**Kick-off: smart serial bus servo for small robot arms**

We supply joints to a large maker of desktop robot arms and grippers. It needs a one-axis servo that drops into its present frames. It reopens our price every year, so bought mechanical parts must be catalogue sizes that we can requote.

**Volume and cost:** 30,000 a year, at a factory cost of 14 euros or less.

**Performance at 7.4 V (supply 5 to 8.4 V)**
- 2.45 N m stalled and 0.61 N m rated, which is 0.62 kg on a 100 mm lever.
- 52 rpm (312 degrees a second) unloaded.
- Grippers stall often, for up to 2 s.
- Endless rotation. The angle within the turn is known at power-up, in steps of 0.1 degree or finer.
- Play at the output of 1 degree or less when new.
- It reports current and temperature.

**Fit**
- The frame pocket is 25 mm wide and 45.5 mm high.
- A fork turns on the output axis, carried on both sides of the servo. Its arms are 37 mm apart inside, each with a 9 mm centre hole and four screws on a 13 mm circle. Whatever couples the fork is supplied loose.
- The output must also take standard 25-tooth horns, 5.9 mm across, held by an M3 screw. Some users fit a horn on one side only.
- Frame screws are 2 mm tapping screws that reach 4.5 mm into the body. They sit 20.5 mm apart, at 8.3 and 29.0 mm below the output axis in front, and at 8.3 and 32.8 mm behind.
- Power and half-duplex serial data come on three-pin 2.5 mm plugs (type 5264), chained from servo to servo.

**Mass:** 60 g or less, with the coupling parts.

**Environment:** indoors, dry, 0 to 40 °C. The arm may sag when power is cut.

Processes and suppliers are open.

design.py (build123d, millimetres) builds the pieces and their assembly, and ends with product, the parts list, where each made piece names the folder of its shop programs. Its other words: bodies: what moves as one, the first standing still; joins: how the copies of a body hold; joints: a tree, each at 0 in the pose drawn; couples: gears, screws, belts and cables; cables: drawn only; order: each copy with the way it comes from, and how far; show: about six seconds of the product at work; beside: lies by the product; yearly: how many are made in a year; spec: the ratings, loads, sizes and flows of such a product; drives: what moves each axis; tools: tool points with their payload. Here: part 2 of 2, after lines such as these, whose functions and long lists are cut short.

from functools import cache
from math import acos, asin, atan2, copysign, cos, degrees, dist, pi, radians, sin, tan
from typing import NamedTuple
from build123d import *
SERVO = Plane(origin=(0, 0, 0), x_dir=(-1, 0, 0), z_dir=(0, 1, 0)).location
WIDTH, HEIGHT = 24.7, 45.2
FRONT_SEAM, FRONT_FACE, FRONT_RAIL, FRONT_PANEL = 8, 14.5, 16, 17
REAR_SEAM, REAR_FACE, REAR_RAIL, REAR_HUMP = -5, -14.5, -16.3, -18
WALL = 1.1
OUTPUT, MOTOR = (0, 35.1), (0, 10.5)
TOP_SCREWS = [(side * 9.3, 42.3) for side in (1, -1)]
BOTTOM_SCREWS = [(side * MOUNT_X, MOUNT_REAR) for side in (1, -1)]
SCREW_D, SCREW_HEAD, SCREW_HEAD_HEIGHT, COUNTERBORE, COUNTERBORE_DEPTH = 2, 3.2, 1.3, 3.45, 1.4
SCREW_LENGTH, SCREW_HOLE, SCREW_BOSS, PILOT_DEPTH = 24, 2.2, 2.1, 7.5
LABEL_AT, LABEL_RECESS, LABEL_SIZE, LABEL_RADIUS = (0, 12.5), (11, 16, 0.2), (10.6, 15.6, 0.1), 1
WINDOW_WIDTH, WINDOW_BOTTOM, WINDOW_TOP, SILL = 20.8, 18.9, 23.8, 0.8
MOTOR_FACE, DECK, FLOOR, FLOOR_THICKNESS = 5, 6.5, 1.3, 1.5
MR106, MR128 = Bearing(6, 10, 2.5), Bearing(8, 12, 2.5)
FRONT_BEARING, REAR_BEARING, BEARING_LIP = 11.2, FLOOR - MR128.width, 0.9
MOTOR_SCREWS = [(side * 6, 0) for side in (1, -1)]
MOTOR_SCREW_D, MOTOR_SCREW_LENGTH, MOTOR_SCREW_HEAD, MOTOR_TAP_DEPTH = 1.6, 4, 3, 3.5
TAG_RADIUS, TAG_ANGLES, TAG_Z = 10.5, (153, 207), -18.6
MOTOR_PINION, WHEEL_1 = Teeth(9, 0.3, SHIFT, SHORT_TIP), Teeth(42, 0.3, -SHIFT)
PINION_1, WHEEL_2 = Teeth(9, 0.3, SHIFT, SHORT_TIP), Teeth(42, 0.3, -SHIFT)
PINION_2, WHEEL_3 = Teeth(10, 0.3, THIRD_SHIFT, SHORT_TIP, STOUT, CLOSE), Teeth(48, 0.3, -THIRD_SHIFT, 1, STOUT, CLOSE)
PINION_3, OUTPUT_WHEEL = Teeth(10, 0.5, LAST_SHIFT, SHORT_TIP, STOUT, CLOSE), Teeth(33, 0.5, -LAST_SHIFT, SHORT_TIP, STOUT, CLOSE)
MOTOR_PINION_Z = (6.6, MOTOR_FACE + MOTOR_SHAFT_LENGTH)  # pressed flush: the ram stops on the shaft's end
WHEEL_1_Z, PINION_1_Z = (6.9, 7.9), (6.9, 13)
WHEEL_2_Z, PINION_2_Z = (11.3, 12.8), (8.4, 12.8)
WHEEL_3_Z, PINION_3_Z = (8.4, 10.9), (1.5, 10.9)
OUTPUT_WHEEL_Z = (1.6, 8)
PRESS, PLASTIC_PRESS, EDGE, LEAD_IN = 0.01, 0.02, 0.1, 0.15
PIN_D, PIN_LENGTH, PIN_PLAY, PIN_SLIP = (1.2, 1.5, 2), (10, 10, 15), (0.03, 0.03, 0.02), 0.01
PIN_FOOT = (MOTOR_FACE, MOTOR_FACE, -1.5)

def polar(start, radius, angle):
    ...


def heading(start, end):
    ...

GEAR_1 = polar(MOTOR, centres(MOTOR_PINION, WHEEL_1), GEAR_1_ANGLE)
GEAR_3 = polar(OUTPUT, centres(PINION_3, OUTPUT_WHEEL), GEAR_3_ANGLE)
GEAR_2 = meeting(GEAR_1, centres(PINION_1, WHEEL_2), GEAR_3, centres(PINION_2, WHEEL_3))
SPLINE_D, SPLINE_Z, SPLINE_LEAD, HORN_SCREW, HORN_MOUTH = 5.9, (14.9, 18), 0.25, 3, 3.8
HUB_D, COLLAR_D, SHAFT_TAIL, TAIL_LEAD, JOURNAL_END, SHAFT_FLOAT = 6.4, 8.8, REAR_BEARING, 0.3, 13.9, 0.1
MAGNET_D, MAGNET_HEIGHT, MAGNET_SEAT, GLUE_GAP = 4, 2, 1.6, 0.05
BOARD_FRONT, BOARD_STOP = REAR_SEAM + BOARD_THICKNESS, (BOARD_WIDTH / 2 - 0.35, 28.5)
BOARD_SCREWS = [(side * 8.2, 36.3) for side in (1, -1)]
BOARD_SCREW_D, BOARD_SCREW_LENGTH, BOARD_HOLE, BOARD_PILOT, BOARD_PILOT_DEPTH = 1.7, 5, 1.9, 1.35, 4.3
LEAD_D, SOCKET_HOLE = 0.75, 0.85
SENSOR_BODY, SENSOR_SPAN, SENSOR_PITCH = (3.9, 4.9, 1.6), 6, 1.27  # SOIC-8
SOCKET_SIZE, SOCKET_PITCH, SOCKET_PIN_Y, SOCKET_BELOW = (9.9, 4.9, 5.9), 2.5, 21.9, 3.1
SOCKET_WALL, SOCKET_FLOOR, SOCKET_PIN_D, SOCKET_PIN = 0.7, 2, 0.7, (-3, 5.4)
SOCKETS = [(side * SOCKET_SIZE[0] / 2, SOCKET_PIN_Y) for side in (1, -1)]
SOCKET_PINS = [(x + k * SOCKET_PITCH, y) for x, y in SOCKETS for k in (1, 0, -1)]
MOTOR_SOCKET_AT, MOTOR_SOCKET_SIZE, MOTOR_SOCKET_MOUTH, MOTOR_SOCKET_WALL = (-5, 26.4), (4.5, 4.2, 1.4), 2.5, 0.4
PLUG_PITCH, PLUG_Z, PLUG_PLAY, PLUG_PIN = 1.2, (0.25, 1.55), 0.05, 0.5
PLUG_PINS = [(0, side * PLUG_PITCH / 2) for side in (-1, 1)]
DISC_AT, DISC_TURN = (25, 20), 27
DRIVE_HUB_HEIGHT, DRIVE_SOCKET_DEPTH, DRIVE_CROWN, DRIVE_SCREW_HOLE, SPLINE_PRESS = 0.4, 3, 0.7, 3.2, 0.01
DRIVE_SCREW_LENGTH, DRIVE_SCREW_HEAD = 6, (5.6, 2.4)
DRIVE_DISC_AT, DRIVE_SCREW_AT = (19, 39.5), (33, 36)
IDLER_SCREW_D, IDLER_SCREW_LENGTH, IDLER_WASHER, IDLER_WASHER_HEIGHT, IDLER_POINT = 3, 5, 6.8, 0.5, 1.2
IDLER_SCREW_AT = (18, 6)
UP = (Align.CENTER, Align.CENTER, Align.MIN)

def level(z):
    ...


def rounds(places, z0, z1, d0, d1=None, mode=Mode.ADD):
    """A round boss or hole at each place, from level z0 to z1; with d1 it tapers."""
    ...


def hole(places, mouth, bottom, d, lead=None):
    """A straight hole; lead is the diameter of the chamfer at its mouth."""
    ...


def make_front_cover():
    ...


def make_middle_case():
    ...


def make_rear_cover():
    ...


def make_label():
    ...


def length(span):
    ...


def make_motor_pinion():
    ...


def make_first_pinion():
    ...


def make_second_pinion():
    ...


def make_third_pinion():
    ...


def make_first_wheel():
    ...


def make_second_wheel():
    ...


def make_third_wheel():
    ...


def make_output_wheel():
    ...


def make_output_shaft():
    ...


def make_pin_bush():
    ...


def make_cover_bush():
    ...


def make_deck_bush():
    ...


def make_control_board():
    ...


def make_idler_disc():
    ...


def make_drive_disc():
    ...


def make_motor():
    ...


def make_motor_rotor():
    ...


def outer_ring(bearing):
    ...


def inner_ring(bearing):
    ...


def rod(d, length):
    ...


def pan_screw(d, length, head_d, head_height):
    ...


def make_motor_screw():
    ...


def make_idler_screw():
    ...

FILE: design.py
def make_bus_socket():
    width, deep, high = SOCKET_SIZE
    middle = deep / 2 - SOCKET_BELOW
    with BuildPart() as socket:
        with Locations((0, middle)):
            Box(width - 0.04, deep, high, align=UP)
        chamfer(socket.faces().sort_by(Axis.Z)[-1].edges(), 0.2)
        with Locations((0, middle, SOCKET_FLOOR)):
            Box(width - 2 * SOCKET_WALL, deep - 2 * SOCKET_WALL, high, align=UP, mode=Mode.SUBTRACT)
        # the keyed side is open between its corners, and the floor wall is set back between the ends
        with Locations((0, deep - SOCKET_BELOW, SOCKET_FLOOR)):
            Box(width - 3.4, 2 * SOCKET_WALL + 0.2, high, align=UP, mode=Mode.SUBTRACT)
        with Locations((0, -SOCKET_BELOW, high - 0.3)):
            Box(width - 2 * SOCKET_WALL, 2 * SOCKET_WALL + 0.2, 1, align=UP, mode=Mode.SUBTRACT)
        # latch windows in the end walls, each with a lead-in slit
        with BuildSketch(Plane.YZ):
            Polygon((-1.7, SOCKET_FLOOR), (0.1, SOCKET_FLOOR), (0.1, high - 1.3), (-0.65, high - 1.3), (-0.65, high - 0.5), (-0.2, high), (-1.4, high), (-0.95, high - 0.5), (-0.95, high - 1.3), (-1.7, high - 1.3), align=None)
        extrude(amount=width, both=True, mode=Mode.SUBTRACT)
        hole([(k * SOCKET_PITCH, 0) for k in (-1, 0, 1)], 0, SOCKET_FLOOR, SOCKET_PIN_D - PLASTIC_PRESS)
    return socket.part


def plug_outline(play=0):
    """A key in one corner lets the plug in one way round only."""
    long, wide, _ = MOTOR_SOCKET_SIZE
    back, side = MOTOR_SOCKET_MOUTH - long + 2 * MOTOR_SOCKET_WALL + play, wide / 2 - MOTOR_SOCKET_WALL - play
    with BuildSketch(level(PLUG_Z[0])) as sketch:
        Polygon((back, -side), (MOTOR_SOCKET_MOUTH, -side), (MOTOR_SOCKET_MOUTH, side), (back + 0.6, side), (back, side - 0.6), align=None)
    return sketch.sketch


def make_motor_socket():
    """An open tray with its mouth toward +X, and two contacts that the plug grips."""
    with BuildPart() as socket:
        with Locations((MOTOR_SOCKET_MOUTH, 0)):
            Box(*MOTOR_SOCKET_SIZE, align=(Align.MAX, Align.CENTER, Align.MIN))
        extrude(plug_outline(), length(PLUG_Z), mode=Mode.SUBTRACT)
        rounds(PLUG_PINS, PLUG_Z[0], PLUG_Z[1] - 0.3, PLUG_PIN)
    return socket.part


def make_motor_plug():
    with BuildPart() as plug:
        extrude(plug_outline(PLUG_PLAY), length(PLUG_Z))
        hole(PLUG_PINS, PLUG_Z[0], PLUG_Z[1] - 0.2, PLUG_PIN - PLASTIC_PRESS)
    return plug.part


def make_angle_sensor():
    wide, long, high = SENSOR_BODY
    with BuildPart() as chip:
        with Locations((0, 0, 0.1)):
            Box(wide, long, high - 0.1, align=UP)
        chamfer(chip.faces().sort_by(Axis.Z)[-1].edges(), 0.2)
        for k in range(4):
            with BuildSketch(Plane.XZ.offset((k - 1.5) * SENSOR_PITCH)):
                Polygon((1.8, 0.7), (2.15, 0.7), (2.3, 0), (SENSOR_SPAN / 2, 0), (SENSOR_SPAN / 2, 0.2), (2.48, 0.2), (2.33, 0.9), (1.8, 0.9), align=None)
                mirror(about=Plane.YZ)
            extrude(amount=0.2, both=True)
    return chip.part


# ---------------------------------------------------------------- Assembly
def place(at, z=0, turn=0):
    return SERVO * Pos(*at, z) * Rot(0, 0, turn)


def facing_rear(at, z):
    return SERVO * Pos(*at, z) * Rot(0, 180, 0)


def lying(at, head_d, shank_d, shank):
    """A loose screw, on the rim of its head and the end of its thread."""
    lean = atan2((head_d - shank_d) / 2, shank)
    return Pos(*at, head_d / 2 * cos(lean)) * Rot(degrees(lean) - 90, 0, 0)


def point(at, z=0):
    return [round(v, 4) for v in place(at, z).position]


def meshed(at, teeth, other_at, other_teeth, other_turn):
    """The turn at which a gear's teeth fall into the gaps of another."""
    line = heading(other_at, at)
    return line + 180 + (180 + (line - other_turn) * other_teeth.count) / teeth.count


OUTPUT_TURN = 90
TURN_3 = meshed(GEAR_3, PINION_3, OUTPUT, OUTPUT_WHEEL, OUTPUT_TURN)
TURN_2 = meshed(GEAR_2, PINION_2, GEAR_3, WHEEL_3, TURN_3)
TURN_1 = meshed(GEAR_1, PINION_1, GEAR_2, WHEEL_2, TURN_2)
MOTOR_TURN = meshed(MOTOR, MOTOR_PINION, GEAR_1, WHEEL_1, TURN_1)

if __name__ == "__main__":
    case_screw = pan_screw(SCREW_D, SCREW_LENGTH, SCREW_HEAD, SCREW_HEAD_HEIGHT)
    board_screw = pan_screw(BOARD_SCREW_D, BOARD_SCREW_LENGTH, 3, 1)
    drive_screw = pan_screw(HORN_SCREW, DRIVE_SCREW_LENGTH, *DRIVE_SCREW_HEAD)
    motor_screw, socket = make_motor_screw(), make_bus_socket()
    socket_pin = rod(SOCKET_PIN_D, SOCKET_PIN[1] - SOCKET_PIN[0])
    assembly = Compound(children=[
        SERVO * make_middle_case(),  # Middle case-1
        SERVO * make_front_cover(),  # Front cover-1
        SERVO * make_rear_cover(),  # Rear cover-1
        *[place(at, FRONT_FACE - COUNTERBORE_DEPTH, turn) * case_screw for at, turn in zip(TOP_SCREWS, (35, 0))],  # Case screw
        *[place(at, FRONT_FACE, turn) * case_screw for at, turn in zip(BOTTOM_SCREWS, (20, 70))],  # Case screw
        place(LABEL_AT, FRONT_PANEL - LABEL_RECESS[2]) * make_label(),  # Label-1
        place(MOTOR, MOTOR_FACE) * make_motor(),  # Motor-1
        place(MOTOR, MOTOR_FACE) * make_motor_rotor(),  # Motor rotor-1
        *[place((MOTOR[0] + x, MOTOR[1] + y), DECK - 0.1) * motor_screw for x, y in MOTOR_SCREWS],  # Motor screw
        place(MOTOR, MOTOR_PINION_Z[1], MOTOR_TURN) * Rot(180, 0, 0) * make_motor_pinion(),  # Motor pinion-1
        place(GEAR_1, WHEEL_1_Z[0], TURN_1) * make_first_wheel(),  # First wheel-1
        place(GEAR_1, PINION_1_Z[1], TURN_1) * Rot(180, 0, 0) * make_first_pinion(),  # First pinion-1
        place(GEAR_2, WHEEL_2_Z[0], TURN_2) * make_second_wheel(),  # Second wheel-1
        place(GEAR_2, PINION_2_Z[0], TURN_2) * make_second_pinion(),  # Second pinion-1
        place(GEAR_3, WHEEL_3_Z[0], TURN_3) * make_third_wheel(),  # Third wheel-1
        place(GEAR_3, PINION_3_Z[0], TURN_3) * make_third_pinion(),  # Third pinion-1
        place(GEAR_1, PIN_FOOT[0]) * rod(PIN_D[0], PIN_LENGTH[0]),  # First pin-1
        place(GEAR_2, PIN_FOOT[1]) * rod(PIN_D[1], PIN_LENGTH[1]),  # Second pin-1
        place(GEAR_3, PIN_FOOT[2]) * rod(PIN_D[2], PIN_LENGTH[2]),  # Third pin-1
        place(GEAR_3) * make_pin_bush(),  # Pin bush-1
        place(GEAR_3) * make_cover_bush(),  # Cover bush-1
        place(GEAR_2) * make_deck_bush(),  # Deck bush-1
        place(OUTPUT, 0, OUTPUT_TURN) * make_output_shaft(),  # Output shaft-1
        place(OUTPUT, OUTPUT_WHEEL_Z[0], OUTPUT_TURN) * make_output_wheel(),  # Output wheel-1
        place(OUTPUT, FRONT_BEARING) * outer_ring(MR106),  # Bearing outer ring-1
        place(OUTPUT, FRONT_BEARING) * inner_ring(MR106),  # Bearing inner ring-1
        place(OUTPUT, REAR_BEARING) * outer_ring(MR128),  # Rear bearing outer ring-1
        place(OUTPUT, REAR_BEARING) * inner_ring(MR128),  # Rear bearing inner ring-1
        place(OUTPUT, SHAFT_TAIL + MAGNET_SEAT - MAGNET_HEIGHT) * rod(MAGNET_D, MAGNET_HEIGHT),  # Magnet-1
        facing_rear((0, 0), BOARD_FRONT) * make_control_board(),  # Control board-1
        place(OUTPUT, BOARD_FRONT) * make_angle_sensor(),  # Angle sensor-1
        *[facing_rear(at, REAR_SEAM) * board_screw for at in BOARD_SCREWS],  # Board screw
        *[facing_rear(at, REAR_SEAM) * socket for at in SOCKETS],  # Bus socket
        *[facing_rear(at, REAR_SEAM - SOCKET_PIN[0]) * socket_pin for at in SOCKET_PINS],  # Socket pin
        facing_rear(MOTOR_SOCKET_AT, REAR_SEAM) * make_motor_socket(),  # Motor socket-1
        facing_rear(MOTOR_SOCKET_AT, REAR_SEAM) * make_motor_plug(),  # Motor plug-1
        Pos(*DISC_AT, 0) * Rot(0, 0, DISC_TURN) * make_idler_disc(),  # Idler disc-1
        lying(IDLER_SCREW_AT, IDLER_WASHER, IDLER_SCREW_D, IDLER_SCREW_LENGTH - IDLER_POINT) * make_idler_screw(),  # Idler screw-1
        Pos(*DRIVE_DISC_AT, DRIVE_CROWN) * make_drive_disc(),  # Drive disc-1
        lying(DRIVE_SCREW_AT, DRIVE_SCREW_HEAD[0], HORN_SCREW, DRIVE_SCREW_LENGTH - 0.45) * drive_screw,  # Drive screw-1
    ])

FRONT, REAR, UPWARD = [0, 1, 0], [0, -1, 0], [0, 0, 1]
CASE = {"material": "PA6-GF30", "finish": "#33373f plastic"}
BRASS = {"material": "brass C360", "finish": "brass"}  # half-hard drawn bar
BRONZE = {"material": "phosphor bronze", "finish": "bronze"}  # hard-drawn bar, yield 450 MPa
STEEL = {"material": "alloy steel 42CrMo4", "finish": "steel"}  # quenched and tempered bar, 30 HRC, for the third stage, whose fine teeth a copper alloy would not carry at stall; both gears are hardened after hobbing
HARD_STEEL = {"material": "alloy steel 16MnCr5", "finish": "steel"}  # case-hardened after hobbing, for the last stage, whose flanks see 1500 MPa at stall
MOTOR_NAME = "brushed DC motor, iron core, flat can 20 x 15 x 20, 7.4 V, 2.5 ohm, 3 A and 11 mNm stalled, 17900 rpm"
BEARING_NAME, REAR_BEARING_NAME = "ball bearing MR106, 6 x 10 x 2.5", "ball bearing MR128, 8 x 12 x 2.5"
SOCKET_NAME = "header socket Molex 5267-03A, 3 pins, 2.5 mm, 3 A"
ACCESSORIES = ["Idler disc-1", "Idler screw-1", "Drive disc-1", "Drive screw-1"]
SOCKET_COPIES = [[f"Bus socket-{n + 1}", *[f"Socket pin-{3 * n + k}" for k in (1, 2, 3)]] for n in range(len(SOCKETS))]


def thread(d, pitch, start, end, male=True, at=(0, 0)):
    return {"male": male, "d": d, "pitch": pitch, "from": [*at, start], "to": [*at, end]}


def hinge(name, at, z):
    return {"name": name, "type": "hinge", "on": "case", "moves": name, "at": point(at, z), "axis": FRONT}


def stage(follows, drive, pinion_teeth, wheel_teeth, *between):
    return {"follows": follows, "drive": drive, "ratio": -wheel_teeth.count / pinion_teeth.count, "between": list(between)}


def lead(k, finish, depth, *bends):
    """A motor lead: from its tag, along the motor and through the gap between the bus socket and the side wall, to its pole of the plug."""
    tag, gap = polar(MOTOR, TAG_RADIUS, TAG_ANGLES[k]), -(SOCKET_SIZE[0] + WIDTH / 2 - WALL) / 2
    pole = (MOTOR_SOCKET_AT[0] - MOTOR_SOCKET_MOUTH, MOTOR_SOCKET_AT[1] + PLUG_PINS[k][1])
    way = [(tag, MOTOR_FACE + TAG_Z, FRONT), *bends, ((gap, WINDOW_BOTTOM), REAR_SEAM - depth, UPWARD), ((gap, pole[1] - 3), REAR_SEAM - depth, UPWARD), (pole, REAR_SEAM - sum(PLUG_Z) / 2, [-1, 0, 0])]
    return {"d": LEAD_D, "finish": finish, "through": [["case", point(at, z), toward] for at, z, toward in way]}


product = {
    "name": "Dual-shaft serial bus servo, 25 kg cm",
    "yearly": 30000,
    "pieces": {
        "Middle case": {"folder": "middle_case", **CASE},
        "Front cover": {"folder": "front_cover", **CASE},
        "Rear cover": {"folder": "rear_cover", **CASE},
        "Idler disc": {"folder": "idler_disc", **CASE},
        "Drive disc": {"folder": "drive_disc", **CASE},
        "Label": {"folder": "label", "material": "PET", "finish": "#26272b plastic"},
        "Output shaft": {"folder": "output_shaft", **BRASS},
        "Output wheel": {"folder": "output_wheel", **HARD_STEEL},
        "Motor pinion": {"folder": "motor_pinion", **BRONZE},
        "First wheel": {"folder": "first_wheel", **BRASS},
        "First pinion": {"folder": "first_pinion", **BRASS},
        "Second wheel": {"folder": "second_wheel", **BRASS},
        "Second pinion": {"folder": "second_pinion", **STEEL},
        "Third wheel": {"folder": "third_wheel", **STEEL},
        "Third pinion": {"folder": "third_pinion", **HARD_STEEL},
        "Pin bush": {"folder": "pin_bush", **BRASS},
        "Cover bush": {"folder": "cover_bush", **BRASS},
        "Deck bush": {"folder": "deck_bush", **BRASS},
        "Control board": {"folder": "control_board", "material": "FR4", "finish": "black plastic"},
        "Motor": {"bought": MOTOR_NAME, "material": "steel", "finish": "zinc steel", "grams": 13,
                  "threads": [thread(MOTOR_SCREW_D, 0.35, 0, -MOTOR_TAP_DEPTH, False, at) for at in MOTOR_SCREWS]},
        "Motor rotor": {"bought": MOTOR_NAME, "material": "steel", "finish": "steel", "grams": 6},
        "Bearing outer ring": {"bought": BEARING_NAME, "material": "bearing steel 100Cr6", "finish": "steel", "grams": 0.4},
        "Bearing inner ring": {"bought": BEARING_NAME, "material": "bearing steel 100Cr6", "finish": "steel", "grams": 0.2},
        "Rear bearing outer ring": {"bought": REAR_BEARING_NAME, "material": "bearing steel 100Cr6", "finish": "steel", "grams": 0.45},
        "Rear bearing inner ring": {"bought": REAR_BEARING_NAME, "material": "bearing steel 100Cr6", "finish": "steel", "grams": 0.25},
        **{name: {"bought": f"hardened and ground steel pin {d} h6 x {length}", "material": "bearing steel 100Cr6", "finish": "steel"}
           for name, d, length in zip(("First pin", "Second pin", "Third pin"), PIN_D, PIN_LENGTH)},
        "Magnet": {"bought": "neodymium magnet 4 x 2, magnetised across its diameter", "material": "neodymium", "finish": "nickel", "grams": 0.2},
        "Angle sensor": {"bought": "AS5600 magnetic angle sensor, 12 bit, SOIC-8", "material": "epoxy", "finish": "black plastic", "grams": 0.1},
        "Bus socket": {"bought": SOCKET_NAME, "material": "PA6", "finish": "#e4dfba plastic", "grams": 0.2},
        "Socket pin": {"bought": SOCKET_NAME, "material": "brass C260", "finish": "tin", "grams": 0.03},
        "Motor socket": {"bought": "header Molex Pico-EZmate 78171-0002, 2 poles, 1.2 mm, 3 A", "material": "PA6", "finish": "black plastic", "grams": 0.03},
        "Motor plug": {"bought": "keyed plug Molex Pico-EZmate 78172-0002, 2 poles, 1.2 mm, 3 A", "material": "PA6", "finish": "black plastic", "grams": 0.03},
        "Case screw": {"bought": "thread-forming screw for plastics 2 x 24, small pan head, cross recess", "material": "steel", "finish": "blackened steel",
                       "threads": [thread(SCREW_D, -0.6, 8 - SCREW_LENGTH, -SCREW_LENGTH)]},
        "Board screw": {"bought": "thread-forming screw for plastics 1.7 x 5, pan head, cross recess", "material": "steel", "finish": "zinc steel",
                        "threads": [thread(BOARD_SCREW_D, -0.5, 0, -BOARD_SCREW_LENGTH)]},
        "Motor screw": {"bought": "countersunk screw ISO 7046 M1.6 x 4, with locking patch", "material": "steel", "finish": "zinc steel",
                        "threads": [thread(MOTOR_SCREW_D, 0.35, -1, -MOTOR_SCREW_LENGTH)]},
        "Idler screw": {"bought": "tapping screw 3 x 5, washer head, cross recess", "material": "steel", "finish": "nickel",
                        "threads": [thread(IDLER_SCREW_D, -1.2, 0, -IDLER_SCREW_LENGTH)]},
        "Drive screw": {"bought": "pan head screw ISO 7045 M3 x 6, cross recess", "material": "steel", "finish": "nickel",
                        "threads": [thread(HORN_SCREW, 0.5, 0, -DRIVE_SCREW_LENGTH)]},
    },
    "bodies": {
        "case": ["Middle case-1"],
        "output": ["Output shaft-1", "Output wheel-1", "Bearing inner ring-1", "Rear bearing inner ring-1", "Magnet-1"],
        "third gear": ["Third pinion-1", "Third wheel-1"],
        "second gear": ["Second pinion-1", "Second wheel-1"],
        "first gear": ["First pinion-1", "First wheel-1"],
        "rotor": ["Motor rotor-1", "Motor pinion-1"],
    },
    "joins": [
        ["Motor pinion-1", "Motor rotor-1", "press"],
        ["Output wheel-1", "Output shaft-1", "press"],
        *[[f"{name} wheel-1", f"{name} pinion-1", "press"] for name in ("First", "Second", "Third")],
        ["Pin bush-1", "Middle case-1", "press"], ["Deck bush-1", "Middle case-1", "press"], ["Cover bush-1", "Front cover-1", "press"],
        ["First pin-1", "Middle case-1", "press"], ["Second pin-1", "Deck bush-1", "press"], ["Third pin-1", "Pin bush-1", "press"],
        ["Rear bearing outer ring-1", "Middle case-1", "press"], ["Bearing outer ring-1", "Front cover-1", "press"],
        ["Front cover-1", "Middle case-1", "press"],
        ["Magnet-1", "Output shaft-1", "glue"], ["Label-1", "Front cover-1", "glue"],
        ["Angle sensor-1", "Control board-1", "solder"], ["Motor socket-1", "Control board-1", "solder"], ["Motor plug-1", "Motor socket-1", "press"],
        *[[pin, socket, "press"] for socket, *pins in SOCKET_COPIES for pin in pins],
        *[[f"Socket pin-{k + 1}", "Control board-1", "solder"] for k in range(len(SOCKET_PINS))],
    ],
    "joints": [
        hinge("output", OUTPUT, FRONT_BEARING),
        hinge("third gear", GEAR_3, WHEEL_3_Z[0]),
        hinge("second gear", GEAR_2, WHEEL_2_Z[0]),
        hinge("first gear", GEAR_1, WHEEL_1_Z[1]),
        hinge("rotor", MOTOR, MOTOR_FACE),
    ],
    "couples": [
        stage("third gear", "output", PINION_3, OUTPUT_WHEEL, "Third pinion-1", "Output wheel-1"),
        stage("second gear", "third gear", PINION_2, WHEEL_3, "Second pinion-1", "Third wheel-1"),
        stage("first gear", "second gear", PINION_1, WHEEL_2, "First pinion-1", "Second wheel-1"),
        stage("rotor", "first gear", MOTOR_PINION, WHEEL_1, "Motor pinion-1", "First wheel-1"),
    ],
    # 11 mN m through 345:1 at 65% gives 2.45 N m stalled; 17900 rpm / 345 = 52 rpm
    "drives": [{"joint": "output", "by": ["Motor-1", "Motor rotor-1"], "rated": 0.61, "peak": 2.45, "speed": 312, "brake": False}],
    "tools": [{"on": "Output shaft-1", "at": point(OUTPUT, SPLINE_Z[1]), "payload_kg": 0.62}],
    # Supply: 5 to 8.4 V (7.4 V rated), 0.75 A rated and 3 A stalled, from pins 1 (ground) and 2 of either bus socket; the two are in parallel.
    # It passes fuse F1 (5 A); suppressor D2 clamps what a back-driven motor generates, and blows the fuse if the supply is reversed.
    # 3.3 V, 30 mA: from regulator U3 on the board, for controller U1, bus buffer U4, current amplifier U5, thermistor and lamp.
    # Motor: gate drivers U6 and U7, whose inputs are pulled down so that a watchdog reset of U1 stops the motor, MOSFET bridge Q1 to Q4 over shunt R1, tracks for 3 A, socket J3, its keyed plug, and the red and the black lead below (28 AWG).
    # Encoder: angle sensor U2 sits on the board under the magnet, on 3.3 V and the controller's I2C.
    # There is no brake, fan or stop input: an emergency stop cuts the bus supply outside the servo.
    "cables": [lead(0, "red plastic", 1.8, (polar(MOTOR, TAG_RADIUS, TAG_ANGLES[0]), REAR_SEAM - 5.4, FRONT)),
               lead(1, "black plastic", 0.9, (polar(MOTOR, TAG_RADIUS + 0.1, 180), REAR_SEAM - 3.4, [0, 0.6, 0.8]))],
    "order": [
        # front side up: the case is lowered over the motor, which comes with its leads and plug, and takes all that is pressed in
        {"put": ["Middle case-1"]},
        {"group": "motor", "steps": [{"put": ["Motor-1", "Motor rotor-1"]}, {"put": ["Motor pinion-1"], "from": FRONT, "travel": 8}]},
        {"put": ["@motor"], "from": REAR, "travel": 25},
        {"put": ["Motor screw-1", "Motor screw-2"], "from": FRONT, "travel": 12},
        {"put": ["Rear bearing outer ring-1", "Rear bearing inner ring-1"], "from": FRONT, "travel": 15},
        {"put": ["Pin bush-1", "Deck bush-1"], "from": FRONT, "travel": 15},
        {"put": ["First pin-1", "Second pin-1", "Third pin-1"], "from": FRONT, "travel": 15},
        # rear side up: nothing in the case is loose yet
        {"group": "board", "steps": [{"put": ["Control board-1"]}, {"put": ["Angle sensor-1"], "from": FRONT, "travel": 6}, {"put": ["Motor socket-1"], "from": REAR, "travel": 6},
                                     *[{"put": copies, "from": REAR, "travel": 8} for copies in SOCKET_COPIES]]},
        {"put": ["@board"], "from": REAR, "travel": 20},
        {"put": ["Board screw-1", "Board screw-2"], "from": REAR, "travel": 20},
        {"put": ["Motor plug-1"], "from": REAR, "travel": 8},
        # front side up to the end: the case is set down into the rear cover, which lies in the nest
        {"put": ["Rear cover-1"], "from": REAR, "travel": 20},
        {"group": "output", "steps": [{"put": ["Output shaft-1"]}, {"put": ["Output wheel-1"], "from": FRONT, "travel": 18}, {"put": ["Magnet-1"], "from": REAR, "travel": 6}]},
        {"put": ["@output"], "from": FRONT, "travel": 22},
        *[step for name, way in (("First", REAR), ("Third", FRONT), ("Second", FRONT)) for step in (
            {"group": f"{name} gear", "steps": [{"put": [f"{name} pinion-1"]}, {"put": [f"{name} wheel-1"], "from": way, "travel": 6}]},
            {"put": [f"@{name} gear"], "from": FRONT, "travel": 20})],
        {"group": "front", "steps": [{"put": ["Front cover-1"]}, {"put": ["Bearing outer ring-1", "Bearing inner ring-1"], "from": REAR, "travel": 10},
                                     {"put": ["Cover bush-1"], "from": REAR, "travel": 10}]},
        {"put": ["@front"], "from": FRONT, "travel": 18},
        {"put": [f"Case screw-{k}" for k in (1, 2, 3, 4)], "from": FRONT, "travel": 32},
        {"put": ["Label-1"], "from": FRONT, "travel": 6},
        {"put": ACCESSORIES, "from": UPWARD, "travel": 15},
    ],
    "show": [
        {"move": {"output": 90}, "seconds": 1},
        {"move": {"output": -180}, "seconds": 1.5},
        {"move": {"output": 180}, "seconds": 1.5},
        {"move": {"output": 720}, "seconds": 2, "steady": True},
    ],
    "beside": ACCESSORIES,
    "spec": {"grams": 63, "volts": 7.4, "loads": [{"joint": "output", "newton_metres": 2.45}], "mates": [["Output shaft-1", "M3"]]},
}
